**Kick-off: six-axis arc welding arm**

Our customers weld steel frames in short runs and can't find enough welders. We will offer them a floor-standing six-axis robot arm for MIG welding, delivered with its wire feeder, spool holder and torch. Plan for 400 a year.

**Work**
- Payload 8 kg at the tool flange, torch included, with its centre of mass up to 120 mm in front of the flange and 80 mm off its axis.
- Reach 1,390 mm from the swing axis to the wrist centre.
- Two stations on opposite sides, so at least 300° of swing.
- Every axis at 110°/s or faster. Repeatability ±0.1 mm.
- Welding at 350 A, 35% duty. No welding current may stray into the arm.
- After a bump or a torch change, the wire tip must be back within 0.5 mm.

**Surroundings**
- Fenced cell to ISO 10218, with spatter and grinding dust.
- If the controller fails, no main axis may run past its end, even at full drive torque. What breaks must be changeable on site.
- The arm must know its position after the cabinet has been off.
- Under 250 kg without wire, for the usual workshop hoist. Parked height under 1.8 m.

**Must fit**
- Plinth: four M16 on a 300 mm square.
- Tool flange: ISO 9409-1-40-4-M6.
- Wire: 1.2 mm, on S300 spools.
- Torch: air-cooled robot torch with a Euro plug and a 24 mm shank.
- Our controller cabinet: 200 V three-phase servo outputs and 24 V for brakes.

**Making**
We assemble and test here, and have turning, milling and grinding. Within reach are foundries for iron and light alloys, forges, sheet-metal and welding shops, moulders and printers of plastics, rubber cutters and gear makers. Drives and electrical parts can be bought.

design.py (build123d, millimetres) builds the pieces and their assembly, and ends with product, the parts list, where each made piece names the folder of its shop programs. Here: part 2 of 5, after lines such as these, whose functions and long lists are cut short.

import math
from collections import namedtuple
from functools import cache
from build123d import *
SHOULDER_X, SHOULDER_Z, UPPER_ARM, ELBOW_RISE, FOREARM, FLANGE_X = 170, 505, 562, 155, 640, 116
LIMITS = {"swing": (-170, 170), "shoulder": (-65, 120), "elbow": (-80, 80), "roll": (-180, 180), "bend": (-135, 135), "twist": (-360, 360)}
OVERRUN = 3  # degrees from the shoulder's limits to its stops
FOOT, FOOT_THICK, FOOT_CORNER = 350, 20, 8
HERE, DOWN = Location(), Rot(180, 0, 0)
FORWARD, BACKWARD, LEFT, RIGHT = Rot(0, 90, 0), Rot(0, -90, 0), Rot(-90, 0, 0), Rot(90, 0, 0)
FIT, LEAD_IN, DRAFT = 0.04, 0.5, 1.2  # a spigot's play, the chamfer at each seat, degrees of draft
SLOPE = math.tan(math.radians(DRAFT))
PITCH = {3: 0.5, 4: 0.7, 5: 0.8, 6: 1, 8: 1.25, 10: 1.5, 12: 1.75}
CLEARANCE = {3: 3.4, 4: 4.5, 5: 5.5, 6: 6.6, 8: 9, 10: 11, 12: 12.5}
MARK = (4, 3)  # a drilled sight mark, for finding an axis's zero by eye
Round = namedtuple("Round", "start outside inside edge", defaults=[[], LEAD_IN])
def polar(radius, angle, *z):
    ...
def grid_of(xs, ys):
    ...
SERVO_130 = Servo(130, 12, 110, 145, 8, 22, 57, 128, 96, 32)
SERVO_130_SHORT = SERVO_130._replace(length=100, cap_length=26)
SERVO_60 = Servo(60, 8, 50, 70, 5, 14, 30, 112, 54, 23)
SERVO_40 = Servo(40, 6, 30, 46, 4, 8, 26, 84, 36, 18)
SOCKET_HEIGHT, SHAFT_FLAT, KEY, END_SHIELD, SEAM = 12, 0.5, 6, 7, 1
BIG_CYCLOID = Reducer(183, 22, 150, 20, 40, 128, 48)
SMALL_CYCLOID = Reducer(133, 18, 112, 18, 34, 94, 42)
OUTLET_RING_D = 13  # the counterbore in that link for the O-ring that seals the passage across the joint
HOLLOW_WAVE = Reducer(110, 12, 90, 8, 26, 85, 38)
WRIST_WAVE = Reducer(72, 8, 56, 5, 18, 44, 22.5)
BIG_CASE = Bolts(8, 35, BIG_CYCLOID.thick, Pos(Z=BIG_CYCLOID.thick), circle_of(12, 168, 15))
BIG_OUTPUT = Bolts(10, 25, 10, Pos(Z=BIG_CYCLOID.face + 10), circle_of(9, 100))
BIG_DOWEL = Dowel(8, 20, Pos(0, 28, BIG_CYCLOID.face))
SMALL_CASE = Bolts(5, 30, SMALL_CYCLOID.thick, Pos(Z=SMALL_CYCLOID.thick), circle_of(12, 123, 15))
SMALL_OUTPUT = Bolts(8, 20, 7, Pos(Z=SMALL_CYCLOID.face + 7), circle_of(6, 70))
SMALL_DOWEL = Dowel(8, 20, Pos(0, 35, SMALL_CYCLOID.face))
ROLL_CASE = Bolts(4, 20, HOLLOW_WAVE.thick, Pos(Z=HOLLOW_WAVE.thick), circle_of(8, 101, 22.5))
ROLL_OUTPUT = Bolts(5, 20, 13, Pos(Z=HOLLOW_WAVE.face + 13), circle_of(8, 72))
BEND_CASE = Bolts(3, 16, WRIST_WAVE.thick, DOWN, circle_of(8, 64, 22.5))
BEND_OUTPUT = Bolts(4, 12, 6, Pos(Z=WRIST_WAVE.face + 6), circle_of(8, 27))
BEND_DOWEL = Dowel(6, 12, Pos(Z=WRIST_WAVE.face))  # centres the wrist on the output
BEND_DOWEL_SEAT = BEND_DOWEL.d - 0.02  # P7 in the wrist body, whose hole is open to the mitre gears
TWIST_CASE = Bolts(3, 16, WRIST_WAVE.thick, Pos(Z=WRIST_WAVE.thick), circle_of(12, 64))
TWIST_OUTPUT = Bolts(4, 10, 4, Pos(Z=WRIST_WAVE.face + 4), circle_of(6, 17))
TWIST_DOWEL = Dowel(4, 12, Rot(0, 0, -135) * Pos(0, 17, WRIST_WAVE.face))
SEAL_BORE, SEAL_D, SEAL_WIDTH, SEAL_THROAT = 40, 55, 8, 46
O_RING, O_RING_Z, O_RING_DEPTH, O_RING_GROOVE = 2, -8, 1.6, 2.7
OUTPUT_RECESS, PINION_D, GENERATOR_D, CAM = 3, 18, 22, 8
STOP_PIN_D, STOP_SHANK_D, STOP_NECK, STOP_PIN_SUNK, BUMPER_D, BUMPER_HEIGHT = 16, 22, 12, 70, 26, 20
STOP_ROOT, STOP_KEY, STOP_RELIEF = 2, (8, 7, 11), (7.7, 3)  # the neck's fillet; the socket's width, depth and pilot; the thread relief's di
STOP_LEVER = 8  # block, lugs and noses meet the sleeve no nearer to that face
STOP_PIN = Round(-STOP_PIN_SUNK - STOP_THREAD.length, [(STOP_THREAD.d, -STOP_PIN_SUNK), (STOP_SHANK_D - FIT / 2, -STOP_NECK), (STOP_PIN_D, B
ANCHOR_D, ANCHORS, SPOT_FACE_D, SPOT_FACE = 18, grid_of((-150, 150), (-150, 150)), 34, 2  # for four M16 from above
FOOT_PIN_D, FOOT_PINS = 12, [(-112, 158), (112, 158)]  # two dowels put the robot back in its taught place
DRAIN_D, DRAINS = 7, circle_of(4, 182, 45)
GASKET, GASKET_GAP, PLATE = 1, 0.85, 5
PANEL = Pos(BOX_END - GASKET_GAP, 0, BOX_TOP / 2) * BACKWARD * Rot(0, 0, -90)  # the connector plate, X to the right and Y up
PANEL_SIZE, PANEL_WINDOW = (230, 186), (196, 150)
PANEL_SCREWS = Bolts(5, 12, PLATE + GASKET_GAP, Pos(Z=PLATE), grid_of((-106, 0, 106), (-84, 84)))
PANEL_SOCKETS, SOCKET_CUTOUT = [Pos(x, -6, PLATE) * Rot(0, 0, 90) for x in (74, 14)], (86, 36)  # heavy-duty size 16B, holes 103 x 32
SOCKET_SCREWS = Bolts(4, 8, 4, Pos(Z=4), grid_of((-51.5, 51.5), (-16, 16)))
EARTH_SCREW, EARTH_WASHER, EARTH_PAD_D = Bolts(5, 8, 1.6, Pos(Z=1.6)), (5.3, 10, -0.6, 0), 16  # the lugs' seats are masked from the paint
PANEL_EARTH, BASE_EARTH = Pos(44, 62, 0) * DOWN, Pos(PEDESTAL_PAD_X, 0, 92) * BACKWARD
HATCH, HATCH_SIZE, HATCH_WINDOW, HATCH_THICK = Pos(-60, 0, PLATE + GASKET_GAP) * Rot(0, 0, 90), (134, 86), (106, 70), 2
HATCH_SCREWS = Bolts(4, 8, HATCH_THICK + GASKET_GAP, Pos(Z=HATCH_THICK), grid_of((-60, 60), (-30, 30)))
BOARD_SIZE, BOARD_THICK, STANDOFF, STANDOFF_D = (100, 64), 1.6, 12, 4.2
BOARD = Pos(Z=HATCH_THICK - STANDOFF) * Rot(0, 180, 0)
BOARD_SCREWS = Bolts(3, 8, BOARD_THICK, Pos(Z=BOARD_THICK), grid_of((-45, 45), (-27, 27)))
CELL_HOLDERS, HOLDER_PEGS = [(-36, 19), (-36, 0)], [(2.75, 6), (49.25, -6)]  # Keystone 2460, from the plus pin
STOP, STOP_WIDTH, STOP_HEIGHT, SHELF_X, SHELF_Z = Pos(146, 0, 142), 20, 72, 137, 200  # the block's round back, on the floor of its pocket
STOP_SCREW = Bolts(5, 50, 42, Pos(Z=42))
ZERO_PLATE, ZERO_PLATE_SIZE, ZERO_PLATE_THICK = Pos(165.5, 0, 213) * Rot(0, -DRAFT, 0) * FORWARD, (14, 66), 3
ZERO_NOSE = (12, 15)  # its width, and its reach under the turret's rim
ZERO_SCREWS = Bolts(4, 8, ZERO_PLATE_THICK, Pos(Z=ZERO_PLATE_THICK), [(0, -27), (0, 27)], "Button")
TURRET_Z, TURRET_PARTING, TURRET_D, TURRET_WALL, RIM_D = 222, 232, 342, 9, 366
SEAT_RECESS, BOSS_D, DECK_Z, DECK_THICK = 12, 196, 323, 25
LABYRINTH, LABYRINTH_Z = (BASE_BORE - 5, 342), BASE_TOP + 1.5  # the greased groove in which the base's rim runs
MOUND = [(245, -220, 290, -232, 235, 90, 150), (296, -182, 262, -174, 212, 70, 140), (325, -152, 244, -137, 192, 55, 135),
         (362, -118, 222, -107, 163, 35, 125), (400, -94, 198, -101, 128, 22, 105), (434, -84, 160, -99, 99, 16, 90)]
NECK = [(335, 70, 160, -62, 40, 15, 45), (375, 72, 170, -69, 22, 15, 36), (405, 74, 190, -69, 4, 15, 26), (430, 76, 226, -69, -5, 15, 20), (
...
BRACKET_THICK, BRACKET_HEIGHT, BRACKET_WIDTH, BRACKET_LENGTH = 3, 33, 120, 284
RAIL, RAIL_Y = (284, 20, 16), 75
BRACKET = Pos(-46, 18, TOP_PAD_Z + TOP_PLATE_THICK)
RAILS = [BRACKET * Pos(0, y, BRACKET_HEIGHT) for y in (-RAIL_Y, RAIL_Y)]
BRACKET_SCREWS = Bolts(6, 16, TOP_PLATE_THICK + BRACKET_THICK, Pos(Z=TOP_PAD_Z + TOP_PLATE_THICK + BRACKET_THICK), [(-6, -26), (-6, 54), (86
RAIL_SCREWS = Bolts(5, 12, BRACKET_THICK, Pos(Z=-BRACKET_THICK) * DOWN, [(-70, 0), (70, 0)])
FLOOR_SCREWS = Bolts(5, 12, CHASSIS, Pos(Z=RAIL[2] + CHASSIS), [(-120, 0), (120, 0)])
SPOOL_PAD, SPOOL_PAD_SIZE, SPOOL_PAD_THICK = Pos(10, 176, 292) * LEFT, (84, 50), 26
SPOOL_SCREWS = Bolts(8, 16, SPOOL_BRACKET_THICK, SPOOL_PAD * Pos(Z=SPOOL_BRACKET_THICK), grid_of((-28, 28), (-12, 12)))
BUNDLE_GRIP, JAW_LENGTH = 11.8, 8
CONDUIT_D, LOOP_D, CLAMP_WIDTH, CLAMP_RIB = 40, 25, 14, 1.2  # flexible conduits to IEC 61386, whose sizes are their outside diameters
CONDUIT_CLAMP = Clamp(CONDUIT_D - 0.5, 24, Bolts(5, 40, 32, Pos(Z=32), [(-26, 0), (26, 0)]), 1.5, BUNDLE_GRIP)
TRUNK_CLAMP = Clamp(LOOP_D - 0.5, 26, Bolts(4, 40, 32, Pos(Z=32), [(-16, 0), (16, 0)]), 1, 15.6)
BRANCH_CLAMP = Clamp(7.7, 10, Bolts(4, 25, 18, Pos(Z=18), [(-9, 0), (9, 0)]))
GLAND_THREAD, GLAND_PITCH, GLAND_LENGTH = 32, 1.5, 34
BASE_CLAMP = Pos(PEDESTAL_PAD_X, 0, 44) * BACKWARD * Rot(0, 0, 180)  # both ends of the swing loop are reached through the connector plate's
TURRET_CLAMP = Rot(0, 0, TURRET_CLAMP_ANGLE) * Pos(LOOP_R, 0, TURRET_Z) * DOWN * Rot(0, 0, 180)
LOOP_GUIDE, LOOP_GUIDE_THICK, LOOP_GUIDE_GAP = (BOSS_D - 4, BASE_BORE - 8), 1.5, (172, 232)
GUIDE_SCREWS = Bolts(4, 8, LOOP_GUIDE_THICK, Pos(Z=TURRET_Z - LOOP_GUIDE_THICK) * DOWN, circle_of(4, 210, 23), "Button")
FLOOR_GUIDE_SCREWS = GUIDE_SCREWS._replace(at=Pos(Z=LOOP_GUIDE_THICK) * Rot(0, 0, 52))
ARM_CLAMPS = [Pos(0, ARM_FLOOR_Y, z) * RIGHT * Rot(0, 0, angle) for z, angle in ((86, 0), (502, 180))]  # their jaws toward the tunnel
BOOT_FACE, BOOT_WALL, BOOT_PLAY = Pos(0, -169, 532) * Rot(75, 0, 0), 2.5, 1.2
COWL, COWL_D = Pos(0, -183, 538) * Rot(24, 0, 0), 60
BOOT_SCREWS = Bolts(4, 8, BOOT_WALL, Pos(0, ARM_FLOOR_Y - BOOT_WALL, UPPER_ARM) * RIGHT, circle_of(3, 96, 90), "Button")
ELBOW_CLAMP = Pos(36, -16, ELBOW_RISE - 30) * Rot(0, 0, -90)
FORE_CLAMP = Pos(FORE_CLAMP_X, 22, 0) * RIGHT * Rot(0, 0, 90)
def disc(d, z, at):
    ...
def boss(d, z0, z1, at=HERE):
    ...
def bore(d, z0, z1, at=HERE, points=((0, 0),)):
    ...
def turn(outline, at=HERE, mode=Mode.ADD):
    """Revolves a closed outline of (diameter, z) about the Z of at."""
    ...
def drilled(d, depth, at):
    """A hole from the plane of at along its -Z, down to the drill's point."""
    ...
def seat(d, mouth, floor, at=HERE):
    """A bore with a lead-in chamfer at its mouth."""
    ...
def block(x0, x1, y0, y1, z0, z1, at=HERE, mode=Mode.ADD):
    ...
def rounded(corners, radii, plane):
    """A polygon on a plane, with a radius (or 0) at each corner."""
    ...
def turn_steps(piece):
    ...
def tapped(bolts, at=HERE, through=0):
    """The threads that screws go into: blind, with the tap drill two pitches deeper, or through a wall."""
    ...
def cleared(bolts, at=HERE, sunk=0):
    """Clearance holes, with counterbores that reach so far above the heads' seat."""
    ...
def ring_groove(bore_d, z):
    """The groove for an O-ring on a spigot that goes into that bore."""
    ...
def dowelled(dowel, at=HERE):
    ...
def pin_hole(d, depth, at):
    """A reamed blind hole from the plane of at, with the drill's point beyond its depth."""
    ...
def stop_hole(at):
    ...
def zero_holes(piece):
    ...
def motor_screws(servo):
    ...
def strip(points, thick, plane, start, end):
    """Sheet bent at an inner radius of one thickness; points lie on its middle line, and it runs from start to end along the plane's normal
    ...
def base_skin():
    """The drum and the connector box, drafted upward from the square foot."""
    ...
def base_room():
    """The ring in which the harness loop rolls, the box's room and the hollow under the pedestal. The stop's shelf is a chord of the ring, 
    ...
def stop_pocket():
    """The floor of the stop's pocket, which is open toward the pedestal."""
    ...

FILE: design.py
def make_base():
    with BuildPart() as base:
        add(base_skin())
        add(base_room(), mode=Mode.SUBTRACT)
        seat(BIG_CYCLOID.output, PEDESTAL_TOP + OUTPUT_RECESS, PEDESTAL_TOP)
        cleared(BIG_OUTPUT, SWING_SEAT, sunk=11)
        dowelled(BIG_DOWEL, SWING_SEAT)
        bore(OUTLET_RING_D, -O_RING_DEPTH, 0, BASE_PORT)
        for d, depth, points in ((ANCHOR_D, FOOT_THICK, ANCHORS), (SPOT_FACE_D, SPOT_FACE, ANCHORS), (FOOT_PIN_D, FOOT_THICK, FOOT_PINS), (DRAIN_D, FOOT_THICK, DRAINS)):
            bore(d, -depth, 0, points=points)
        extrude(stop_pocket(), STOP_HEIGHT, mode=Mode.SUBTRACT)
        tapped(STOP_SCREW, STOP)
        tapped(PANEL_SCREWS, PANEL)
        tapped(TRUNK_CLAMP.screws, BASE_CLAMP)
        tapped(EARTH_SCREW, BASE_EARTH)
        tapped(FLOOR_GUIDE_SCREWS)
        tapped(ZERO_SCREWS, ZERO_PLATE, through=9)
        tapped(SWING_OUTLET)
        for depth, at in SWING_WAYS:
            drilled(GREASE_WAY, depth, at)
    return base.part


# ================================================================ turret
def level(z, rear, front, right, left, rear_r, front_r, wall=0):
    """A level section of the turret, or of the room a wall further in."""
    corners = [(rear + wall, right + wall), (front - wall, right + wall), (front - wall, left - wall), (rear + wall, left - wall)]
    return rounded(corners, [r - wall for r in (rear_r, front_r, front_r, rear_r)], Plane.XY.offset(z - wall))


def cable_hood():
    """The gabled hood on the turret's right, from which the conduit leaves."""
    gable, root = (rounded(corners, [14] * len(corners), Plane.XZ.offset(-y)) for corners, y in ((HOOD_GABLE, HOOD_Y + 6), (HOOD_ROOT, HOOD_ROOT_Y)))
    with BuildPart() as hood:
        loft([root, gable, *[Pos(0, -out, 0) * gable.scale(share, about=gable.center()) for out, share in ((3.5, 0.975), (5.4, 0.94), (6, 0.9))]], ruled=True)
    return hood.part


@cache
def turret_skin():
    """A drum that slopes away into a mound, with the shoulder's barrel on a neck, the motor's well and the cable hood."""
    top = MOUND[-1][0] + 10
    with BuildPart() as skin:
        loft([level(*row) for row in MOUND])
        turn([(0, TURRET_PARTING), (TURRET_D, TURRET_PARTING), (TURRET_D - 2 * SLOPE * (top - TURRET_PARTING), top), (0, top)], Rot(0, 0, 180), Mode.INTERSECT)
        crease = [e for e in skin.faces().filter_by(GeomType.CONE).edges() if e.bounding_box().min.Z > MOUND[0][0] + 1]
        fillet(crease, 14)
        with BuildSketch(Plane.XY.offset(DECK_Z - 3)):
            with Locations((WELL_FRONT - 150, 0)):
                RectangleRounded(300, WELL_WIDTH - 4, 14)
        extrude(amount=130, taper=-DRAFT, mode=Mode.SUBTRACT)
        turn([(0, TURRET_Z), (RIM_D - 5, TURRET_Z), (RIM_D - 1, TURRET_Z + 2), (RIM_D, TURRET_PARTING), (RIM_D - 1, 235), (RIM_D - 6, 237), (RIM_D - 7, 245),
              (RIM_D - 12, 249), (TURRET_D + 4, 251), (TURRET_D - 3, 257), (0, 257)], Rot(0, 0, 180))
        band = TURRET_D + 2 * BAND_RISE
        with BuildSketch(Plane.XZ.rotated((0, 0, -BAND_ANGLE / 2))):
            Polygon((band / 2 - 6, TURRET_PARTING), (band / 2, TURRET_PARTING), (band / 2 - SLOPE * (BAND_TOP - TURRET_PARTING), BAND_TOP), (band / 2 - 6, BAND_TOP + 3), align=None)
        revolve(axis=Axis.Z, revolution_arc=BAND_ANGLE)
        add(cable_hood())
        bore(LUG_ROOM_D, SEAT_RECESS, 80, SHOULDER_SEAT)
        block(LEDGE[0][0] + 22, SHOULDER_X + 20, -150, BARREL_RIGHT, LEDGE_Z, SHOULDER_Z, mode=Mode.SUBTRACT)
        loft([level(*row) for row in NECK])
        bore(MOTOR_FLANGE_D + 8, 0, 200, FLANGE_SEAT)
        extrude(level(DECK_Z - 5, *DECK_PAD[:2], -DECK_PAD[2] / 2, DECK_PAD[2] / 2, 16, 16), 5)
        boss(EARTH_PAD_D, -5, 0, TURRET_EARTH)
        width = BARREL_LEFT - BARREL_RIGHT
        revolve(FLANGE_SEAT * rounded([(0, -width), (BARREL_D / 2, -width), (BARREL_D / 2 - 1, -30), (MOTOR_FLANGE_D / 2 + 1, 0), (0, 0)], [0, 0, 70, 0, 0], Plane.YZ), Axis.Z.located(FLANGE_SEAT))
        with BuildSketch(Plane.XY.offset(TOP_BOSS_Z)):
            with Locations((SHOULDER_X, TOP_BOSS_Y)):
                RectangleRounded(*TOP_BOSS, 3)
        extrude(amount=-48)
        turn([(0, 0), (REAR_BOSS_D, 0), (REAR_BOSS_D + 2, -40), (0, -40)], REAR_BOSS)
        loft([rounded([(x - back, y + back / 4) for x, y in LEDGE], [6] * 4, Plane.XY.offset(z)) for z, back in ((LEDGE_Z - 50, 20), (LEDGE_Z, 0))])
        d, height = LEDGE_BOSS_SIZE
        revolve(LEDGE_BOSS * rounded([(0, -1), (d / 2, -1), (d / 2 - 0.5, height), (0, height)], [0, 0, 4, 0], Plane.XZ), Axis.Z.located(LEDGE_BOSS))
        with BuildSketch(Plane(SPOOL_PAD)):
            RectangleRounded(*SPOOL_PAD_SIZE, 8)
        extrude(amount=-20)
    return skin.part


@cache
def turret_room():
    """The ring round the swing reducer's boss, in which the harness branches, and its ways out."""
    with BuildPart() as room:
        loft([level(*row, TURRET_WALL) for row in MOUND])
        extrude(disc(TURRET_D - 2 * TURRET_WALL - 6, 0, Rot(0, 0, 180)), SHOULDER_Z, mode=Mode.INTERSECT)
        boss(TURRET_D - 2 * TURRET_WALL - 2, TURRET_Z - 30, MOUND[0][0], Rot(0, 0, 180))
        block(-250, WELL_FRONT + TURRET_WALL + 2, -250, WELL_WIDTH / 2 + TURRET_WALL + 6, DECK_Z - 3 - TURRET_WALL, SHOULDER_Z, mode=Mode.SUBTRACT)
        gland = HOOD_GLAND.position
        loft([rounded([(rear, right), (gland.X - 12, right), (gland.X - 12, -104), (rear, -104)], [8] * 4, Plane.XY.offset(z))
              for z, rear, right in ((244, -88, -128), (272, -88, -134), (285, -84, -171), (326, -86, -171), (358, -54, -171))], ruled=True)
        bore(BOSS_D, TURRET_Z - 5, SHOULDER_Z)
        bore(LUG_ROOM_D + 2 * (8 + TURRET_WALL), SEAT_RECESS - TURRET_WALL, 70, SHOULDER_SEAT)
        bore(BARREL_D + 2, -200, SEAT_RECESS, SHOULDER_SEAT)
        rib = SWING_RIB + [(x, -y) for x, y in SWING_RIB[::-1]]
        extrude(rounded(rib, [0, 20, 20, 0] * 2, Plane.XY.offset(TURRET_Z - 5)), DECK_Z - TURRET_Z, dir=(0, 0, 1), mode=Mode.SUBTRACT)
        extrude(rounded(SHOULDER_RIB, [0, 22, 22, 0], Plane(SHOULDER_STOP)), STOP_PIN_SUNK + 26, dir=(0, 1, 0), mode=Mode.SUBTRACT)
        bore(REAR_BOSS_D + 2, -38, 0, REAR_BOSS)
        bore(FRONT_HOLE_D + 16, -1, 30, FRONT_GROMMET)
        bore(34, -46, 0, SWING_INLET.at)
        bore(20, -20, 4, GUIDE_SCREWS.at, GUIDE_SCREWS.points)
        block(-24, 24, -9, 9, -100, 5, TURRET_CLAMP, Mode.SUBTRACT)
        block(-SPOOL_PAD_SIZE[0] / 2, SPOOL_PAD_SIZE[0] / 2, -22, 22, -SPOOL_PAD_THICK, 0, SPOOL_PAD, Mode.SUBTRACT)
        block(-60, HOOD_MOUTH[0] / 2 + 8, -50, HOOD_MOUTH[1] / 2 + 12, -12, 130, HOOD_GLAND, Mode.SUBTRACT)
        extrude(rounded(HOOD_POCKET, [5, 5, 0, 0], Plane.YZ.offset(HOOD_POCKET_X[0])), HOOD_POCKET_X[1] - HOOD_POCKET_X[0], dir=(1, 0, 0))
        boss(BIG_CYCLOID.pilot - 4, TURRET_Z - 10, DECK_Z - DECK_THICK)
        block(0, INLET_R + 6, -7, 7, DECK_Z - DECK_THICK - 14, DECK_Z - DECK_THICK, Rot(0, 0, INLET_ANGLE))
        boss(FRONT_HOLE_D, -40, 20, FRONT_HOLE)
        boss(REAR_HOLE_D, 280, 350, Pos(*REAR_HOLE))
        with BuildSketch(Plane(HOOD_GLAND)):
            RectangleRounded(*HOOD_MOUTH, 8)
        extrude(amount=150)
    return room.part


def cycloid_seat(reducer, screws, recess, at):
    """The recess, pilot and threads that take a cycloidal reducer's case."""
    bore(reducer.flange + 3, 0, recess, at)
    seat(reducer.pilot, 0, -reducer.back - 2, at)
    tapped(screws, at)


def make_turret():
    with BuildPart() as turret:
        add(turret_skin())
        add(turret_room(), mode=Mode.SUBTRACT)
        for at in (SWING_SEAT, SHOULDER_SEAT):
            cycloid_seat(BIG_CYCLOID, BIG_CASE, SEAT_RECESS, at)
        seat(SERVO_130.pilot, DECK_Z, DECK_Z - 5)
        seat(SEAL_D, DECK_Z - 5, DECK_Z - 20)
        bore(SEAL_THROAT, DECK_Z - DECK_THICK, DECK_Z)
        tapped(motor_screws(SERVO_130), SWING_MOTOR)
        tapped(SWING_INLET)
        bore(GREASE_WAY, -DECK_THICK, 0, SWING_INLET.at)
        turn(grid_of(LABYRINTH, (TURRET_Z, LABYRINTH_Z)), mode=Mode.SUBTRACT)
        seat(MOTOR_FLANGE_SPIGOT, 0, -40, FLANGE_SEAT)
        tapped(FLANGE_SCREWS, FLANGE_SEAT)
        bore(GLAND_THREAD, -14, 0, HOOD_GLAND)
        tapped(WELL_PLUGS, through=TURRET_WALL + 1)
        stop_hole(SWING_DOG)
        stop_hole(SHOULDER_STOP)
        for eye in LIFTING_EYES:
            tapped(eye)
        tapped(SPOOL_SCREWS)
        tapped(GUIDE_SCREWS)
        tapped(TRUNK_CLAMP.screws, TURRET_CLAMP)
        tapped(EARTH_SCREW, TURRET_EARTH)
        zero_holes("Turret")
        for at in RIM_MARKS:
            pin_hole(*MARK, at)
    return turret.part


# ================================================================ upper arm
def arm_outline(y, inset):
    """The arm seen along the shoulder's axis: hub and head, blended into the waist."""
    waist, flank = ARM_WAIST / 2 - inset, []
    for centre, d, blend, way in ((0, ARM_HUB_D, ARM_BLENDS[0], 1), (UPPER_ARM, ARM_HEAD_D, ARM_BLENDS[1], -1)):
        r, blend = d / 2 - inset, blend + inset
        angle = math.acos((waist + blend) / (r + blend))
        flank.append((r, blend, (r * math.cos(angle), centre + way * r * math.sin(angle)), (waist, centre + way * (r + blend) * math.sin(angle))))
    (hub, hub_blend, a, b), (head, head_blend, d, c) = flank
    with BuildSketch(Plane.XZ.offset(-y)) as outline:
        with BuildLine():
            RadiusArc(a, b, hub_blend)
            Line(b, c)
            RadiusArc(c, d, head_blend)
            mirror(about=Plane.YZ)
            ThreePointArc(a, (0, -hub), (-a[0], a[1]))
            ThreePointArc(d, (0, UPPER_ARM + head), (-d[0], d[1]))
        make_face()
    return outline.sketch.face()


def stop_lug(limit, side):
    """The lug whose flank lies along the shoulder's bumper just past the backward (side -1) or the forward limit (1)."""
    flank, root = side * BUMPER_D / 2, ARM_HUB_D / 2 - 9
    tip = [(x, -math.sqrt(ARM_LUG_R ** 2 - x ** 2)) for x in (flank, flank + side * ARM_LUG_TIP)]
    corners = [(-flank, -root), (-flank, 3 - ARM_HUB_D / 2), (flank, -3 - ARM_HUB_D / 2), *tip, polar(root, side * ARM_LUG_ROOT - 90)]
    return Rot(0, SHOULDER_STOP_ANGLE - limit - side * OVERRUN, 0) * rounded(corners[::side], [0, 0, 14, 2, 2, 0][::side], Plane.XZ.offset(-ARM_PARTING))


def stop_nose(side):
    """The nose that meets the elbow's bumper, in front of the head (side 1) or behind it (-1)."""
    half = [(ARM_NOSE + 2, ARM_HEAD_D / 2 - 14), (ARM_NOSE + 2, ARM_HEAD_D / 2 - 7), (ARM_NOSE / 2, ARM_HEAD_D / 2 + 3), (ARM_NOSE / 2, ARM_NOSE_R)]
    outline = rounded(half + [(-x, z) for x, z in half[::-1]], [0, 0, 12, 4, 4, 12, 0, 0], Plane.XZ.offset(-ARM_PARTING))
    return Pos(Z=UPPER_ARM) * Rot(0, ARM_NOSE_ANGLES[side], 0) * outline

@cache
def arm_skin():
    with BuildPart() as skin:
        extrude(arm_outline(ARM_PARTING, 0), 100, dir=(0, -1, 0), taper=DRAFT)
        extrude(arm_outline(ARM_PARTING, 0), 40, dir=(0, 1, 0), taper=DRAFT)
        extrude(rounded(ARM_SIDE, [0, 150, 300, 0, 0, 60, 60, 0], Plane.YZ), ARM_HUB_D, both=True, mode=Mode.INTERSECT)
        flanks = [f for f in skin.faces() if abs(f.normal_at().Y) < 0.1]
        fillet([e for f in flanks for e in f.edges() if e.bounding_box().max.Y < ARM_FLOOR_Y], ARM_EDGE)
        fillet([e for f in skin.faces() if abs(f.normal_at().Y) < 0.1 for e in f.edges() if e.bounding_box().min.Y > ARM_PARTING + 1], 3)
        with BuildSketch(Plane.XZ.offset(-ARM_OUTER_Y - ARM_PANEL_DEPTH)):
            with Locations((0, sum(TUNNEL) / 2)):
                RectangleRounded(*ARM_PANEL, 14)
        extrude(amount=ARM_PANEL_DEPTH + 1, taper=-50, mode=Mode.SUBTRACT)
        for limit, side in zip(LIMITS["shoulder"], (-1, 1)):
            for outline, face in ((stop_lug(limit, side), BARREL_RIGHT), (stop_nose(side), ELBOW_RIGHT)):
                extrude(outline, face - STOP_LEVER - ARM_PARTING, dir=(0, 1, 0), taper=DRAFT)
                extrude(outline, ARM_PARTING - ARM_LUG_Y, dir=(0, -1, 0), taper=DRAFT)
    return skin.part


def arm_pocket(centre, radius, mouth):
    """The outline of the pocket over a hub, which narrows to the tunnel's mouth."""
    way, half = math.copysign(1, mouth - centre), ARM_WAIST / 2 - ARM_WALL - 9
    angle = math.atan2(abs(mouth - centre), half) - math.acos(radius / math.hypot(mouth - centre, half))
    x, z = radius * math.cos(angle), centre + way * radius * math.sin(angle)
    with BuildSketch(Plane.XZ.offset(-ARM_FLOOR_Y)) as pocket:
        with BuildLine():
            Polyline((x, z), (half, mouth), (-half, mouth), (-x, z))
            ThreePointArc((-x, z), (0, centre - way * radius), (x, z))
        make_face()
        fillet([v for v in pocket.vertices() if abs(v.Y - mouth) < 0.01], 10)
    return pocket.sketch.face()


@cache
def arm_room():
    """The pockets over both hubs, and the tunnel between them."""
    roof, floor = ARM_OUTER_Y + ARM_WALL + 2, ARM_INNER_Y - ARM_WALL
    with BuildPart() as room:
        side = [(ARM_FLOOR_Y, 92), (ARM_FLOOR_Y, 106), (floor, 118), (floor, 470), (ARM_FLOOR_Y, 484), (ARM_FLOOR_Y, 498), (roof + 8, 498), (roof, 472), (roof, 132), (roof + 8, 92)]
        extrude(rounded(side, [0, 0, 12, 12, 0, 0, 0, 40, 40, 0], Plane.YZ), ARM_WAIST / 2 - ARM_WALL - 2, both=True)
        fillet([e for e in room.edges() if e.bounding_box().size.X < 0.01 and e.bounding_box().max.Y < roof + 9], 6)
        extrude(arm_pocket(0, HUB_POCKET_D / 2, TUNNEL[0]), 90, dir=(0, -1, 0))
        extrude(arm_pocket(UPPER_ARM, HEAD_POCKET_D / 2, TUNNEL[1]), 90, dir=(0, -1, 0))
    return room.part


def skirt_steps(reducer, case):
    """The hollow of a hub over a reducer, as (diameter, depth from the case's seat): over the screws' heads, over the case, on the output."""
    return [(reducer.flange + 5, reducer.thick + case.d + 3), (reducer.pilot + 5, reducer.face - OUTPUT_RECESS), (reducer.output, reducer.face)]


def make_upper_arm():
    with BuildPart() as arm:
        add(arm_skin())
        add(arm_room(), mode=Mode.SUBTRACT)
        for at, reducer, case, screws, dowel in ((ARM_SHOULDER, BIG_CYCLOID, BIG_CASE, BIG_OUTPUT, BIG_DOWEL), (ARM_ELBOW, SMALL_CYCLOID, SMALL_CASE, SMALL_OUTPUT, SMALL_DOWEL)):
            for d, depth in skirt_steps(reducer, case)[:2]:
                bore(d, 0, depth, at)
            seat(reducer.output, reducer.face - OUTPUT_RECESS, reducer.face, at)
            bore(ARM_RELIEF_D, reducer.face, reducer.face + ARM_RELIEF, at)
            cleared(screws, at, sunk=11)
            bore(dowel.d, 0, dowel.length + 1, at * dowel.at)
        for at in ARM_CLAMPS:
            tapped(CONDUIT_CLAMP.screws, at)
        tapped(BOOT_SCREWS)
        tapped(EARTH_SCREW, ARM_EARTH)
        tapped(ARM_OUTLETS)
        bore(GREASE_WAY, -22, 0, ARM_OUTLETS.at, ARM_OUTLETS.points)
        for at in ARM_PORTS:
            bore(OUTLET_RING_D, -O_RING_DEPTH, 0, at)
        zero_holes("Upper arm")
    return arm.part


def make_head_boot():
    """Lines the pocket at the arm's head, so that the conduit doesn't chafe on the iron; its cowl covers the clamp."""
    pocket, room = arm_pocket(UPPER_ARM, HEAD_POCKET_D / 2, TUNNEL[1]).outer_wire(), COWL_D / 2 - BOOT_WALL
    outside, inside = (Face(pocket.offset_2d(-inset)) for inset in (BOOT_PLAY, BOOT_PLAY + BOOT_WALL))
    with BuildPart() as hollow:
        extrude(Pos(0, -BOOT_WALL, 0) * inside, 100, dir=(0, -1, 0))
        block(-80, 80, -80, 0, -BOOT_WALL, 80, BOOT_FACE, Mode.SUBTRACT)
        bore(2 * ARM_HEAD_D, 0, 100, BOOT_FACE)
    with BuildPart() as boot:
        boss(COWL_D, -70, 0, COWL)
        fillet(boot.edges().filter_by(GeomType.CIRCLE), 1)
        boss(2 * ARM_HEAD_D, -80, 0, BOOT_FACE)
        extrude(outside, 100, dir=(0, -1, 0), mode=Mode.INTERSECT)
        add(hollow.part, mode=Mode.SUBTRACT)
        bore(2 * room, -70, 0, COWL)
        block(-room, room, 0, 40, -70, 12, COWL, Mode.SUBTRACT)
        block(-60, 60, -CLAMP_WIDTH / 2 - 1, 20, -1, 42, ARM_CLAMPS[1], Mode.SUBTRACT)
        cleared(BOOT_SCREWS)
        bore(16, 0, BOOT_WALL, ARM_OUTLETS.at, ARM_OUTLETS.points[1:])
    return boot.part


# ================================================================ elbow
def box_section(x, right, left, half, radius, wall=0):
    """A section of the elbow's box, or of its room; top and bottom fall away from the parting."""
    right, left, half = right + wall, left - wall, half - wall
    top = [(y, half - SLOPE * abs(y)) for y in (left, 0, right)]
    corners = [(y, ELBOW_RISE + z) for y, z in top + [(y, -z) for y, z in top[::-1]]]
    return rounded(corners, [(max(radius - wall, 20) if wall and y < 0 else max(radius - wall, 5)) * (y != 0) for y, _ in corners], Plane.YZ.offset(x))


@cache
def elbow_skin():
    """The box that flows into the roll collar, on a neck over the elbow's barrel."""
    rear, front, width = TOP_PAD
    with BuildPart() as skin:
        neck = rounded(ELBOW_NECK, [14, 14, 14, 30, 30, 14], Plane.XZ)
        extrude(neck, 50, dir=(0, -1, 0), taper=2 * DRAFT)
        fillet(skin.faces().sort_by(Axis.Y)[0].edges(), 10)
        extrude(neck, ELBOW_LEFT - 3, dir=(0, 1, 0), taper=20)
        turn([(0, 0), (ELBOW_BARREL_D + 4, 0), (ELBOW_BARREL_D, -ELBOW_RIGHT), (0, -ELBOW_RIGHT)], RIGHT * Rot(0, 0, 90))
        with BuildSketch(Plane.XZ) as pad:
            RectangleRounded(ELBOW_PAD, ELBOW_PAD, 16)
        extrude(amount=36, taper=DRAFT)
        extrude(pad.sketch, ELBOW_LEFT, dir=(0, 1, 0), taper=DRAFT)
        loft([box_section(*row) for row in ELBOW_BOX])
        turn([(0, COLLAR_START - 4), (COLLAR_D - 16, COLLAR_START - 4), (COLLAR_D, COLLAR_START + 2), (COLLAR_D, COLLAR_END - 1), (COLLAR_D - 2, COLLAR_END), (0, COLLAR_END)], Pos(Z=ELBOW_RISE) * FORWARD)
        for side in (-1, 1):
            ledge = [(-100, 54), (-80, 55), (-79, 75), (-100, 75)]
            extrude(rounded([(y, ELBOW_RISE + side * z) for y, z in ledge], [0, 3, 0, 0], Plane.YZ.offset(ELBOW_REAR)), ELBOW_LEDGE, dir=(1, 0, 0), mode=Mode.SUBTRACT)
        with BuildSketch(Plane(ELBOW_STOP)):
            with Locations((0, -2)):
                RectangleRounded(*ELBOW_STOP_PAD, 11)
        extrude(amount=-50, taper=-2 * DRAFT)
        with BuildSketch(Plane(ZEROS["Elbow housing"][0][0])):
            with Locations((0, -ZERO_RIB / 2)):
                SlotCenterToCenter(ZERO_RIB, ZERO_RIB, rotation=90)
        extrude(amount=ELBOW_RIGHT, taper=-DRAFT)
        crown = SLOPE * width
        pad = [(rear + crown, -width / 2), (front - crown, -width / 2), (front, 0), (front - crown, width / 2), (rear + crown, width / 2), (rear, 0)]
        extrude(rounded(pad, [10, 30, 0, 10, 10, 0], Plane.XY.offset(TOP_PAD_Z)), -50)
    return skin.part


def rear_window():
    with BuildSketch() as window:
        Rectangle(*REAR_WINDOW)
        chamfer(window.vertices(), 16)
    return window.sketch.face()


@cache
def elbow_room():
    """The room for the roll motor and the harness, with its windows, and the elbow's grease room"""
    rear, front, right, left = TOP_WINDOW
    with BuildPart() as room:
        loft([box_section(*row, ELBOW_WALL) for row in ELBOW_BOX])
        block(ELBOW_REAR + 14, ROLL_SEAT_X - 15, -100, 100, 0, 300, mode=Mode.INTERSECT)
        for side in (-1, 1):
            block(-50, ROLL_CENTRES - left - 4, side * ROLL_RIB_GAP / 2, side * 100, ROLL_PLATE_THICK, ROLL_PLATE_THICK + ROLL_RIB, ROLL_MOTOR, Mode.SUBTRACT)
        block(-16, 16, -9, 9, -50, 0, ELBOW_CLAMP, Mode.SUBTRACT)
        for at in ELBOW_EARTHS:
            bore(EARTH_PAD_D, -20, 0, at)
        extrude(REAR_COVER * Pos(Z=30) * rear_window(), -52)
        with BuildSketch(Plane.XY.offset(TOP_PAD_Z + 30)):
            with Locations(((rear + front) / 2, (right + left) / 2)):
                RectangleRounded(front - rear, left - right, 24)
        extrude(amount=-85)
        boss(HOLLOW_WAVE.pilot - 6, -20, 70, ROLL_SEAT)
        boss(SMALL_CYCLOID.pilot - 6, -50, 50, ELBOW_SEAT)
    return room.part


def make_elbow_housing():
    with BuildPart() as housing:
        add(elbow_skin())
        add(elbow_room(), mode=Mode.SUBTRACT)
        cycloid_seat(SMALL_CYCLOID, SMALL_CASE, ELBOW_SEAT_Y - ELBOW_RIGHT, ELBOW_SEAT)
        seat(SERVO_130_SHORT.pilot, 0, 5, ELBOW_MOTOR)
        seat(SEAL_D, 5, ELBOW_LEFT - ELBOW_SEAL_Y, ELBOW_MOTOR)
        bore(SEAL_THROAT, 0, 40, ELBOW_MOTOR)
        tapped(motor_screws(SERVO_130_SHORT), ELBOW_MOTOR)
        for plug in ELBOW_PLUGS:
            tapped(plug)
            bore(GREASE_WAY, -24, 0, plug.at)
        bore(COLLAR_BORE, 0, COLLAR_END - ROLL_SEAT_X, ROLL_SEAT)
        seat(HOLLOW_WAVE.pilot, 0, -HOLLOW_WAVE.back - 1, ROLL_SEAT)
        tapped(ROLL_CASE, ROLL_SEAT)
        tapped(ROLL_PLATE_SCREWS, ROLL_MOTOR, through=ROLL_RIB)
        bore(GLAND_THREAD, -14, 0, ELBOW_GLAND)
        bore(GROMMET_D, -2, ELBOW_WALL + 2, GROMMET)
        tapped(REAR_COVER_SCREWS, REAR_COVER)
        tapped(BRACKET_SCREWS)
        tapped(TOP_SCREWS)
        stop_hole(ELBOW_STOP)
        zero_holes("Elbow housing")
        pin_hole(*MARK, COLLAR_MARK)
        tapped(BRANCH_CLAMP.screws, ELBOW_CLAMP)
        for at in ELBOW_EARTHS:
            tapped(EARTH_SCREW, at)
    return housing.part


def elbow_cover_cup(wall=0):
    """The cup over the roll motor's tail with the boss for the user's socket, or their room."""
    size = REAR_COVER_SIZE - 2 - 2 * wall
    with BuildPart() as cup:
        with BuildSketch() as outline:
            Rectangle(size, size)
            chamfer(outline.vertices(), REAR_COVER_CORNER - 0.6 * wall)
            fillet(outline.vertices(), 16 - wall)
        extrude(amount=REAR_COVER_DEPTH - wall, taper=DRAFT)
        fillet(cup.faces().sort_by(Axis.Z)[-1].edges(), 10 - wall)
        boss(USER_BOSS_D - 2 * wall, -40, -wall, USER_SOCKET)
    return cup.part


@cache
def elbow_cover_skin():
    with BuildPart() as skin:
        with BuildSketch():
            RectangleRounded(REAR_COVER_SIZE, REAR_COVER_SIZE, 8)
        extrude(amount=REAR_COVER_FLANGE, taper=DRAFT)
        add(elbow_cover_cup())
    return skin.part


@cache
def elbow_cover_room():
    with BuildPart() as room:
        add(elbow_cover_cup(REAR_COVER_WALL))
        extrude(room.faces().sort_by(Axis.Z)[0], 30)
    return room.part


def make_elbow_cover():
    with BuildPart() as cover:
        add(elbow_cover_skin())
        add(elbow_cover_room(), mode=Mode.SUBTRACT)
        cleared(REAR_COVER_SCREWS)
        bore(CLEARANCE[12], -8, 1, USER_SOCKET)
    return cover.part


def gasket(size, window, screws):
    """A flat rubber frame round a window"""
    with BuildPart() as frame:
        with BuildSketch():
            RectangleRounded(*size, 8)
            add(window, mode=Mode.SUBTRACT)
            with Locations(*screws.points):
                Circle(CLEARANCE[screws.d] / 2, mode=Mode.SUBTRACT)
        extrude(amount=GASKET)
    return frame.part


def make_elbow_gasket():
    return gasket((REAR_COVER_SIZE, REAR_COVER_SIZE), rear_window(), REAR_COVER_SCREWS)


def make_roll_motor_plate():
    """Its slots slacken the roll belt for fitting, and tension it."""
    with BuildPart() as plate:
        with BuildSketch():
            RectangleRounded(*ROLL_PLATE, 14)
            Circle(SERVO_60.pilot / 2 + 0.15, mode=Mode.SUBTRACT)
            with Locations(*ROLL_PLATE_SCREWS.points):
                SlotCenterToCenter(ROLL_TAKE_UP, CLEARANCE[ROLL_PLATE_SCREWS.d], mode=Mode.SUBTRACT)
        extrude(amount=ROLL_PLATE_THICK)
        tapped(motor_screws(SERVO_60), through=ROLL_PLATE_THICK)
    return plate.part


# ================================================================ forearm
@cache
def forearm_skin():
    """A round-ended beam on a neck that flares into the roll flange."""
    face = HUB_FACE + FORE_FLANGE
    with BuildPart() as skin:
        with BuildSketch(Plane.XZ):
            with Locations((FORE_START + COVER_SPAN / 2, 0)):
                SlotCenterToCenter(COVER_SPAN, FORE_HEIGHT + 2 * SLOPE * FORE_SIDE)
        extrude(amount=FORE_SIDE, both=True, taper=DRAFT)
        neck = [(HUB_FACE, 0), (HUB_FACE, HUB_D / 2), (face - 1, HUB_D / 2), (face + 1, FORE_NECK_D / 2), (FORE_START, FORE_NECK_D / 2 + 2), (FORE_START, 0)]
        revolve(rounded(neck, [0, 0, 2, 14, 0, 0], Plane.XY), Axis.X)
    return skin.part


@cache
def forearm_room():
    """The motors' room with its windows, the neck's bore, and the fork."""
    with BuildPart() as room:
        with BuildSketch(Plane.YZ.offset(FORE_START - 20)):
            RectangleRounded(2 * FORE_ROOM_Y, FORE_HEIGHT - 2 * FORE_WALL + 2, 8)
        extrude(amount=FORK_ROOT - FORE_WALL - FORE_START + 20)
        boss(FORE_BORE, HUB_FACE - 30, FORE_START, FORWARD)
        block(-16, 16, -9, 9, -30, 0, FORE_CLAMP, Mode.SUBTRACT)
        with BuildSketch(Plane.XZ):
            with Locations((BEND_MOTOR.position.X, 0), (TWIST_MOTOR.position.X, 0)):
                RectangleRounded(*MOTOR_WINDOW, 5)
        extrude(amount=FORE_SIDE + 25, both=True)
        with BuildSketch(Plane.XZ):
            with Locations((FORE_CLAMP_X, 0)):
                RectangleRounded(*CLAMP_WINDOW, 8)
        extrude(amount=FORE_SIDE + 25)
        with BuildSketch():
            with Locations((FORK_ROOT + 110, 0)):
                RectangleRounded(220, FORK_GAP, 10)
        extrude(amount=FORE_HEIGHT / 2 + 20, both=True)
    return room.part


def flange_notches():
    """The floors of the notches in which the flange's screws sit, open to the top and to the bottom."""
    heads = [(FORE_SCREWS.at * Pos(*point)).position for point in FORE_SCREWS.points]
    corners = [(0, -7.5), (16, -7.5), (16, 7.5), (0, 7.5)]
    return [Pos(head) * (HERE if head.Z > 0 else DOWN) * rounded(corners, [3] * 4, Plane.XY.offset(-5)) for head in heads]


def make_forearm():
    with BuildPart() as forearm:
        add(forearm_skin())
        add(forearm_room(), mode=Mode.SUBTRACT)
        for cover, motor, pivot in zip(SIDE_COVERS, (BEND_MOTOR, TWIST_MOTOR), (BEND_SEAT, CAP_SEAT)):
            with BuildSketch(Plane(cover)):
                SlotCenterToCenter(COVER_SPAN, TRAY_WIDTH)
            extrude(amount=TRAY_Y - FORE_SIDE - GASKET_GAP, mode=Mode.SUBTRACT)
            tapped(COVER_SCREWS, cover)
            tapped(PLATE_SCREWS, motor, through=TRAY_Y - FORE_ROOM_Y)
            seat(WRIST_WAVE.pilot, WRIST_WAVE.thick, 30, pivot)
            tapped(BEND_CASE, pivot)
        seat(HUB_SPIGOT, HUB_FACE, HUB_FACE + 3, FORWARD)
        for notch in flange_notches():
            extrude(notch, 25, mode=Mode.SUBTRACT)
        cleared(FORE_SCREWS)
        dowelled(FORE_DOWEL)
        tapped(BRANCH_CLAMP.screws, FORE_CLAMP)
        tapped(EARTH_SCREW, FORE_EARTH)
        zero_holes("Forearm")
        bore(ROLL_ZERO_WAY_D, -FORE_FLANGE - 2, 0, ROLL_ZERO_WAY)
    return forearm.part


@cache
def side_cover_skin():
    """A long lid with sloping sides."""
    with BuildPart() as skin:
        for z, width in ((0, FORE_HEIGHT), (COVER_LIP, FORE_HEIGHT - 0.4), (COVER_HEIGHT, COVER_FLAT)):
            with BuildSketch(Plane.XY.offset(z)):
                SlotCenterToCenter(COVER_SPAN, width)
        loft(ruled=True)
        fillet(skin.faces().sort_by(Axis.Z)[-1].edges(), 6)
    return skin.part


@cache
def side_cover_room():
    with BuildPart() as room:
        with BuildSketch():
            SlotCenterToCenter(COVER_SPAN, TRAY_WIDTH - 2)
        extrude(amount=COVER_HEIGHT - COVER_WALL, taper=20)
        fillet(room.faces().sort_by(Axis.Z)[-1].edges(), 4)
        extrude(room.faces().sort_by(Axis.Z)[0], 20)
    return room.part


def cover_notches():
    """Each screw's place, with the way in which its notch opens."""
    return [((x, y), math.copysign(90, y) if y else 90 - math.copysign(90, x)) for x, y in COVER_SCREWS.points]


def make_side_cover():
    with BuildPart() as cover:
        add(side_cover_skin())
        add(side_cover_room(), mode=Mode.SUBTRACT)
        with BuildSketch(Plane.XY.offset(COVER_LIP)):
            with Locations(*[Pos(*point) * Rot(0, 0, way) * Pos(10, 0) for point, way in cover_notches()]):
                SlotCenterToCenter(20, COVER_NOTCH)
        extrude(amount=COVER_HEIGHT, mode=Mode.SUBTRACT)
        cleared(COVER_SCREWS)
    return cover.part


def make_side_gasket():
    with BuildPart() as gasket:
        with BuildSketch():
            SlotCenterToCenter(COVER_SPAN, FORE_HEIGHT)
            SlotCenterToCenter(COVER_SPAN, TRAY_WIDTH - 1, mode=Mode.SUBTRACT)
            with Locations(*COVER_SCREWS.points):
                Circle(CLEARANCE[COVER_SCREWS.d] / 2, mode=Mode.SUBTRACT)
        extrude(amount=GASKET)
    return gasket.part


def make_roll_hub():
    with BuildPart() as hub:
        turn_steps(ROLL_HUB)
        cleared(ROLL_OUTPUT, Pos(Z=ROLL_SEAT_X))
        tapped(FORE_SCREWS, BACKWARD, through=9)
        bore(FORE_DOWEL_SEAT, -7, 0, BACKWARD * FORE_DOWEL.at)
        tapped(TUBE_SCREWS)
        zero_holes("Roll hub")
    return hub.part


def make_cable_tube():
    """Lines the roll reducer's fast hollow shaft, and turns with the forearm."""
    with BuildPart() as tube:
        turn_steps(CABLE_TUBE)
        cleared(TUBE_SCREWS)
    return tube.part


def make_motor_plate():
    """Carries a wrist motor; its slots tension the belt."""
    with BuildPart() as plate:
        with BuildSketch():
            RectangleRounded(*MOTOR_PLATE, 5)
            Circle(SERVO_40.pilot / 2 + 0.15, mode=Mode.SUBTRACT)
            with Locations(*PLATE_SCREWS.points):
                SlotCenterToCenter(BELT_TAKE_UP, CLEARANCE[PLATE_SCREWS.d], rotation=90, mode=Mode.SUBTRACT)
        extrude(amount=MOTOR_PLATE_THICK)
        tapped(motor_screws(SERVO_40), through=MOTOR_PLATE_THICK)
    return plate.part


def tip_diameter(pulley):
    return round(pulley.teeth * BELT_PITCH / math.pi - 2 * PITCH_LINE, 2)


def pulley_blank(pulley):
    tip, half = tip_diameter(pulley), PULLEY_WIDTH / 2
    return Round(-half - pulley.collar, [(round(tip + 4), -half), (tip, half)], [(pulley.bore, half)])


def pulley_screws(pulley):
    """One set screw bears on the shaft's flat, and one on the round a quarter turn on."""
    return [pulley.screw, pulley.screw._replace(at=Rot(0, 0, 90) * Pos(SHAFT_FLAT - FIT / 4, 0) * pulley.screw.at)]


def groove_flank(pulley, off=0):
    """Half of a groove on the X axis, or a path so far off it: its bottom, both ends of its straight flank, and where the tip's round meets the outside."""
    radius, across, along = tip_diameter(pulley) / 2, Vector(polar(1, 90 + GROOVE_FLANK)), Vector(polar(1, GROOVE_FLANK))
    root = Vector(radius - GROOVE_DEPTH + GROOVE_ROOT, 0)
    aside = root.dot(across) + GROOVE_ROOT + GROOVE_TIP
    tip = across * aside + along * math.sqrt((radius - GROOVE_TIP) ** 2 - aside ** 2)
    return [root - (GROOVE_ROOT - off, 0), root + across * (GROOVE_ROOT - off), tip - across * (GROOVE_TIP + off), tip.normalized() * (radius + off)]


def toothed(pulley):
    """A pulley with one collar; the two of a belt face opposite ways, and keep it between them."""
    bottom, low, high, crest = groove_flank(pulley)
    with BuildSketch() as groove:
        with BuildLine():
            Line(low, high)
            RadiusArc(high, crest, -GROOVE_TIP)
            Polyline(crest, crest + (1, 0), (crest.X + 1, 0))
            mirror(about=Plane.XZ)
            ThreePointArc(low, bottom, (low.X, -low.Y))
        make_face()
    with BuildPart() as wheel:
        turn_steps(pulley_blank(pulley))
        with BuildSketch(Plane.XY.offset(-PULLEY_WIDTH / 2)):
            with PolarLocations(0, pulley.teeth):
                add(groove.sketch)
        extrude(amount=PULLEY_WIDTH, mode=Mode.SUBTRACT)
        for screw in pulley_screws(pulley):
            bore(screw.d, -screw.length - 2, 8, screw.at)
    return wheel.part


def make_roll_motor_pulley():
    return toothed(ROLL_DRIVER)


def make_roll_pulley():
    return toothed(ROLL_DRIVEN)


def make_wrist_pulley():
    return toothed(WRIST_PULLEY)


# ================================================================ wrist
def wrist_outline():
    """The wrist seen along the bend axis: a round back that runs into a square face."""
    r, half = WRIST_D / 2, TWIST_SQUARE / 2
    angle = math.degrees(math.atan2(half, WRIST_FACE) + math.acos(r / math.hypot(half, WRIST_FACE)))
    with BuildSketch(Plane.XZ) as outline:
        with BuildLine():
            Polyline(polar(r, angle), (WRIST_FACE, half), (WRIST_FACE, -half), polar(r, -angle))
            ThreePointArc(polar(r, -angle), (-r, 0), polar(r, angle))
        make_face()
    return outline.sketch.face()

def make_wrist_body():
    with BuildPart() as body:
        extrude(wrist_outline(), WRIST_WIDTH / 2, both=True)
        seat(CROSS_BORE, WRIST_WIDTH / 2, BEND_OUTPUT.grip - WRIST_WIDTH / 2, LEFT)
        seat(TWIST_BORE, WRIST_FACE, 0, FORWARD)
        cleared(BEND_OUTPUT, BEND_OUT)
        bore(BEND_DOWEL_SEAT, -LEAD_IN, BEND_OUTPUT.grip + LEAD_IN, BEND_OUT * BEND_DOWEL.at)
        tapped(TRUNNION_SCREWS, LEFT)
        tapped(HOUSING_SCREWS, FORWARD)
        for plug in WRIST_PLUGS:
            tapped(plug)
            bore(GREASE_WAY, -WRIST_D / 2, 0, plug.at)
        zero_holes("Wrist body")
    return body.part


def make_trunnion():
    """The wrist's left journal, which also carries the cross shaft's bearings."""
    with BuildPart() as trunnion:
        turn_steps(TRUNNION)
        cleared(TRUNNION_SCREWS)
    return trunnion.part


def make_bearing_cap():
    with BuildPart() as cap:
        turn_steps(BEARING_CAP)
        cleared(BEND_CASE, Pos(Z=TRAY_Y + WRIST_WAVE.thick) * DOWN)
    return cap.part


def make_bevel_shaft():
    with BuildPart() as shaft:
        turn_steps(BEVEL_SHAFT)
        for start, end in BEVEL_FLATS:
            block(SERVO_40.shaft / 2 - SHAFT_FLAT, 6, -5, 5, start, end, mode=Mode.SUBTRACT)
        tapped(GENERATOR_SCREW)
    return shaft.part


def make_generator_spacer():
    with BuildPart() as spacer:
        turn_steps(GENERATOR_SPACER)
    return spacer.part


def make_twist_housing():
    core = TWIST_PLUG.d - PITCH[TWIST_PLUG.d]
    with BuildPart() as housing:
        turn_steps(TWIST_HOUSING)
        with BuildSketch():
            Rectangle(TWIST_SQUARE, TWIST_SQUARE)
        extrude(amount=FLANGE_X, mode=Mode.INTERSECT)
        cleared(HOUSING_SCREWS)
        tapped(TWIST_CASE, Pos(Z=TWIST_SEAT_X))
        tapped(TWIST_PLUG)
        drilled(core, TWIST_WAY_STEP + 0.3 * core, TWIST_PLUG.at)
        bore(TWIST_WAY_D, -TWIST_WAY, 0, TWIST_PLUG.at)
        zero_holes("Twist housing")
    return housing.part


def make_tool_flange():
    with BuildPart() as flange:
        turn_steps(TOOL_FLANGE)
        cleared(TWIST_OUTPUT, Pos(Z=TWIST_SEAT_X))
        tapped(TOOL_SCREWS, through=FLANGE_X - TOOL_FLANGE.start)
        dowelled(TOOL_DOWEL)
        bore(TWIST_DOWEL.d, 0, FLANGE_X, TWIST_DOWEL.at)
        zero_holes("Tool flange")
    return flange.part


# ================================================================ torch mount
def make_insulating_flange():
    """Keeps the welding current from the wrist."""
    with BuildPart() as flange:
        turn_steps(INSULATOR)
        cleared(TOOL_SCREWS, sunk=10)
        dowelled(TOOL_DOWEL)
        for screw in SENSOR_SCREWS:
            tapped(screw)
    return flange.part


def holder_outline():
    """The cranked bar from the sensor to the clamp's split."""
    clamp = [(TORCH * Pos(x, 0, z)).position for x, z in ((CLAMP_GAP / 2, CLAMP_LENGTH / 2), (CLAMP_GAP / 2, -CLAMP_LENGTH / 2), (CLAMP_BACK, -CLAMP_LENGTH / 2))]
    crank = clamp[0].Z - (clamp[0].X - HOLDER_X - HOLDER_THICK) / math.tan(math.radians(TORCH_ANGLE))
    corners = [(HOLDER_X, -HOLDER_TAIL), (HOLDER_X + HOLDER_THICK, -HOLDER_TAIL), (HOLDER_X + HOLDER_THICK, crank), *[(p.X, p.Z) for p in clamp], (HOLDER_X, clamp[2].Z - 16)]
    return rounded(corners, [0, 0, 12, 0, 0, 0, 0], Plane.XZ)


def make_torch_holder():
    with BuildPart() as holder:
        extrude(holder_outline(), HOLDER_WIDTH / 2, both=True)
        for side in (-1, 1):
            block(CLAMP_BACK, 220, side * (HOLDER_WIDTH / 2 - HOLDER_STEP), side * HOLDER_WIDTH, -30, 100, TORCH, Mode.SUBTRACT)
        bore(TORCH_SHANK, -CLAMP_LENGTH, CLAMP_LENGTH, TORCH)
        cleared(HOLDER_SCREWS)
        tapped(CAP_SCREWS, TORCH)
        for dowel, at in HOLDER_PINS:
            pin_hole(HOLDER_PIN_SEAT, dowel.length / 2 + 1, at)
        bore(LEAD_HOLE[0], -HOLDER_WIDTH, 0, LEAD_HOLE_AT)
        bore(LEAD_HOLE[1], -LEAD_HOLE[2], 0, LEAD_HOLE_AT)
    return holder.part


def make_holder_cap():
    """Drawn onto the torch's shank by four screws across a gap."""
    with BuildPart() as cap:
        block(-CAP_THICK, -CLAMP_GAP / 2, -HOLDER_WIDTH / 2, HOLDER_WIDTH / 2, -CLAMP_LENGTH / 2, CLAMP_LENGTH / 2)
        chamfer(cap.edges().filter_by(Axis.Z).group_by(Axis.X)[0], CAP_CHAMFER)
        bore(TORCH_SHANK, -CLAMP_LENGTH, CLAMP_LENGTH)
        cleared(CAP_SCREWS, sunk=8)
    return cap.part


# ================================================================ fittings of base and turret
def make_motor_flange():
    with BuildPart() as flange:
        turn_steps(MOTOR_FLANGE)
        ring_groove(MOTOR_FLANGE_SPIGOT, FLANGE_RING_Z)
        with BuildSketch(Plane(FLANGE_SCREWS.at)):
            with PolarLocations(math.hypot(*FLANGE_SCREWS.points[0]) + 10, len(FLANGE_SCREWS.points), 30):
                SlotCenterToCenter(20, FLANGE_NOTCH)
        extrude(amount=MOTOR_FLANGE_THICK, mode=Mode.SUBTRACT)
        cleared(FLANGE_SCREWS)
        tapped(motor_screws(SERVO_130), Pos(Z=MOTOR_FLANGE_THICK) * DOWN)
        for plug, outlet in zip(SHOULDER_PLUGS, GREASE_OUTLETS):
            tapped(plug)
            drilled(GREASE_WAY, GREASE_ACROSS, plug.at)
            drilled(GREASE_WAY - 1, GREASE_ALONG, outlet)
    return flange.part


def swing_stop_outline():
    half, front = (STOP_WIDTH - FIT) / 2, SHELF_X - STOP.position.X
    with BuildSketch() as outline:
        with BuildLine():
            FilletPolyline((0, half), (front, half), (front, -half), (0, -half), radius=1.5)
            ThreePointArc((0, -half), (half, 0), (0, half))
        make_face()
    return outline.sketch.face()


def make_swing_stop():
    """Stands in a pocket whose flanks take the blow. The turret's bumper meets it from either side, just beyond the range."""
    with BuildPart() as stop:
        extrude(swing_stop_outline(), STOP_HEIGHT, dir=(0, 0, 1))
        cleared(STOP_SCREW, sunk=STOP_HEIGHT - STOP_SCREW.grip)
    return stop.part


def make_stop_pin():
    with BuildPart() as pin:
        turn_steps(STOP_PIN)
        fillet(pin.edges().filter_by(GeomType.CIRCLE).filter_by_position(Axis.Z, -STOP_NECK, -STOP_NECK).sort_by(SortBy.RADIUS)[0], STOP_ROOT)
        turn(grid_of((STOP_RELIEF[0], STOP_SHANK_D), (-STOP_PIN_SUNK - STOP_RELIEF[1], -STOP_PIN_SUNK)), mode=Mode.SUBTRACT)
        drilled(STOP_KEY[0], STOP_KEY[2], Pos(Z=BUMPER_HEIGHT))
        with BuildSketch(Plane.XY.offset(BUMPER_HEIGHT)):
            RegularPolygon(STOP_KEY[0] / 2 + FIT, 6, major_radius=False)
        extrude(amount=-STOP_KEY[1], mode=Mode.SUBTRACT)
    return pin.part


def zero_plate_outline():
    (height, width), (nose, reach) = ZERO_PLATE_SIZE, ZERO_NOSE
    half = [(width / 2, 0), (width / 2, ZERO_PLATE_THICK), (nose / 2, ZERO_PLATE_THICK), (nose / 2, reach)]
    return rounded(half + [(-y, z) for y, z in half[::-1]], [0, 1, 6, 3, 3, 6, 1, 0], Plane.YZ.offset(-height / 2))


def make_zero_plate():
    """Its nose carries the base's mastering hole, which stands upright though the plate leans with the drum; it is set when the robot is calibrated."""
    with BuildPart() as plate:
        extrude(zero_plate_outline(), ZERO_PLATE_SIZE[0], dir=(1, 0, 0))
        cleared(ZERO_SCREWS)
        zero_holes("Zero plate")
    return plate.part


def make_loop_guide():
    """The smooth floor in the base and the ceiling under the turret between which the swing loop rolls, greased"""
    inside, outside = LOOP_GUIDE
    with BuildPart() as guide:
        with BuildSketch():
            Circle(outside / 2)
            Circle(inside / 2, mode=Mode.SUBTRACT)
            Polygon((0, 0), *[polar(outside, -angle) for angle in LOOP_GUIDE_GAP[::-1]], align=None, mode=Mode.SUBTRACT)
        extrude(amount=-LOOP_GUIDE_THICK)
        fillet(guide.edges().filter_by(Axis.Z).filter_by(lambda e: e.center().X < 0), 8)
        cleared(GUIDE_SCREWS._replace(at=HERE))
    return guide.part


def make_connector_plate():
    with BuildPart() as plate:
        with BuildSketch():
            RectangleRounded(*PANEL_SIZE, 8)
        extrude(amount=PLATE)
        for at, size, screws in (*[(at, SOCKET_CUTOUT, SOCKET_SCREWS) for at in PANEL_SOCKETS], (HATCH, HATCH_WINDOW, HATCH_SCREWS)):
            with BuildSketch(Plane(at)):
                RectangleRounded(*size, 3)
            extrude(amount=-2 * PLATE, mode=Mode.SUBTRACT)
            tapped(screws, at, through=PLATE)
        cleared(PANEL_SCREWS)
        tapped(EARTH_SCREW, PANEL_EARTH, through=PLATE)
    return plate.part


def make_plate_gasket():
    return gasket(PANEL_SIZE, RectangleRounded(*PANEL_WINDOW, 14), PANEL_SCREWS)


def make_battery_hatch():
    """Comes out with the battery board on it, so that the cells are changed outside the base."""
    with BuildPart() as hatch:
        with BuildSketch():
            RectangleRounded(*HATCH_SIZE, 8)
        extrude(amount=HATCH_THICK)
        cleared(HATCH_SCREWS)
        bore(STANDOFF_D, -STANDOFF, 0, BOARD, BOARD_SCREWS.points)
    return hatch.part


def make_hatch_gasket():
    return gasket(HATCH_SIZE, RectangleRounded(*HATCH_WINDOW, 3), HATCH_SCREWS)


def make_battery_board():
    """Keeps the six encoders' turn counts while the cabinet is off"""
    with BuildPart() as board:
        with BuildSketch():
            Rectangle(*BOARD_SIZE)
            with Locations(*BOARD_SCREWS.points):
                Circle(1.6, mode=Mode.SUBTRACT)
            with Locations(*CELL_HOLDERS), Locations(*HOLDER_PEGS):
                Circle(1.3, mode=Mode.SUBTRACT)
        extrude(amount=BOARD_THICK)
    return board.part


def clamp_outline(clamp, side, rib=0):
    """The half of a ring between two screw posts that lies over the cable's centre (side 1) or under it (-1)."""
    reach = clamp.screws.points[1][0] + clamp.screws.d
    with BuildSketch(Plane.XZ) as outline:
        Rectangle(2 * reach, clamp.screws.grip, align=(Align.CENTER, Align.MIN))
        with Locations((0, clamp.centre)):
            Circle(clamp.bore / 2 + 3)
            Circle(clamp.bore / 2 - rib, mode=Mode.SUBTRACT)
            Rectangle(2 * reach, clamp.screws.grip, align=(Align.CENTER, Align.MIN if side > 0 else Align.MAX), mode=Mode.INTERSECT)
    return outline.sketch.face()


def clamp_half(clamp, side):
    with BuildPart() as part:
        extrude(clamp_outline(clamp, side), CLAMP_WIDTH / 2, both=True)
        if clamp.rib:
            extrude(clamp_outline(clamp, side, clamp.rib), CLAMP_RIB / 2, both=True)
        if clamp.jaw:
            with BuildSketch(Plane.XZ.offset(-CLAMP_WIDTH / 2)), Locations((0, clamp.centre)):
                Circle(clamp.bore / 2 + 3)
                Circle(clamp.jaw / 2, mode=Mode.SUBTRACT)
                Rectangle(2 * clamp.bore, clamp.bore, align=(Align.CENTER, Align.MIN if side > 0 else Align.MAX), mode=Mode.INTERSECT)
            extrude(amount=-JAW_LENGTH)
            fillet(part.edges().filter_by(GeomType.CIRCLE).group_by(SortBy.RADIUS)[0], 1)
        cleared(clamp.screws, sunk=20)
    return part.part


def make_conduit_saddle():
    return clamp_half(CONDUIT_CLAMP, -1)


def make_conduit_clamp():
    return clamp_half(CONDUIT_CLAMP, 1)


def make_trunk_saddle():
    return clamp_half(TRUNK_CLAMP, -1)


def make_trunk_clamp():
    return clamp_half(TRUNK_CLAMP, 1)


def make_branch_saddle():
    return clamp_half(BRANCH_CLAMP, -1)


def make_branch_clamp():
    return clamp_half(BRANCH_CLAMP, 1)


# ================================================================ wire feeder and spool
def make_top_plate():
    """Shuts the elbow's top window under the feeder's bracket; it is set on flange sealant."""
    rear, front, right, left = TOP_PLATE
    with BuildPart() as plate:
        with BuildSketch():
            with Locations(((rear + front) / 2, (right + left) / 2)):
                RectangleRounded(front - rear, left - right, 6)
        extrude(amount=TOP_PLATE_THICK)
        for screws in (BRACKET_SCREWS, TOP_SCREWS):
            cleared(screws, Pos(Z=-TOP_PAD_Z))
    return plate.part


def make_feeder_bracket():
    t, side, edge = BRACKET_THICK, (BRACKET_WIDTH - BRACKET_THICK) / 2, RAIL_Y + RAIL[1] / 2
    top = BRACKET_HEIGHT - t / 2
    with BuildPart() as bracket:
        strip([(-edge, top), (-side, top), (-side, t / 2), (side, t / 2), (side, top), (edge, top)], t, Plane.YZ, -BRACKET_LENGTH / 2, BRACKET_LENGTH / 2)
        cleared(BRACKET_SCREWS, BRACKET.inverse())
        for rail in RAILS:
            cleared(RAIL_SCREWS, BRACKET.inverse() * rail)
    return bracket.part


def make_insulating_rail():
    """Feeder and bracket are each screwed to it, and never to each other, so that no stray welding current reaches the arm."""
    with BuildPart() as rail:
        Box(*RAIL, align=(Align.CENTER, Align.CENTER, Align.MIN))
        tapped(RAIL_SCREWS)
        tapped(FLOOR_SCREWS)
    return rail.part


def feeder_section(inset):
    """The left half of the feeder's section, from the floor over the chamfer to the top."""
    side, top, corner = FEEDER_WIDTH / 2 - inset, FEEDER_HEIGHT - inset, FEEDER_CHAMFER - inset * (2 - math.sqrt(2))
    return [(side, 0), (side, top - corner), (side - corner, top)]
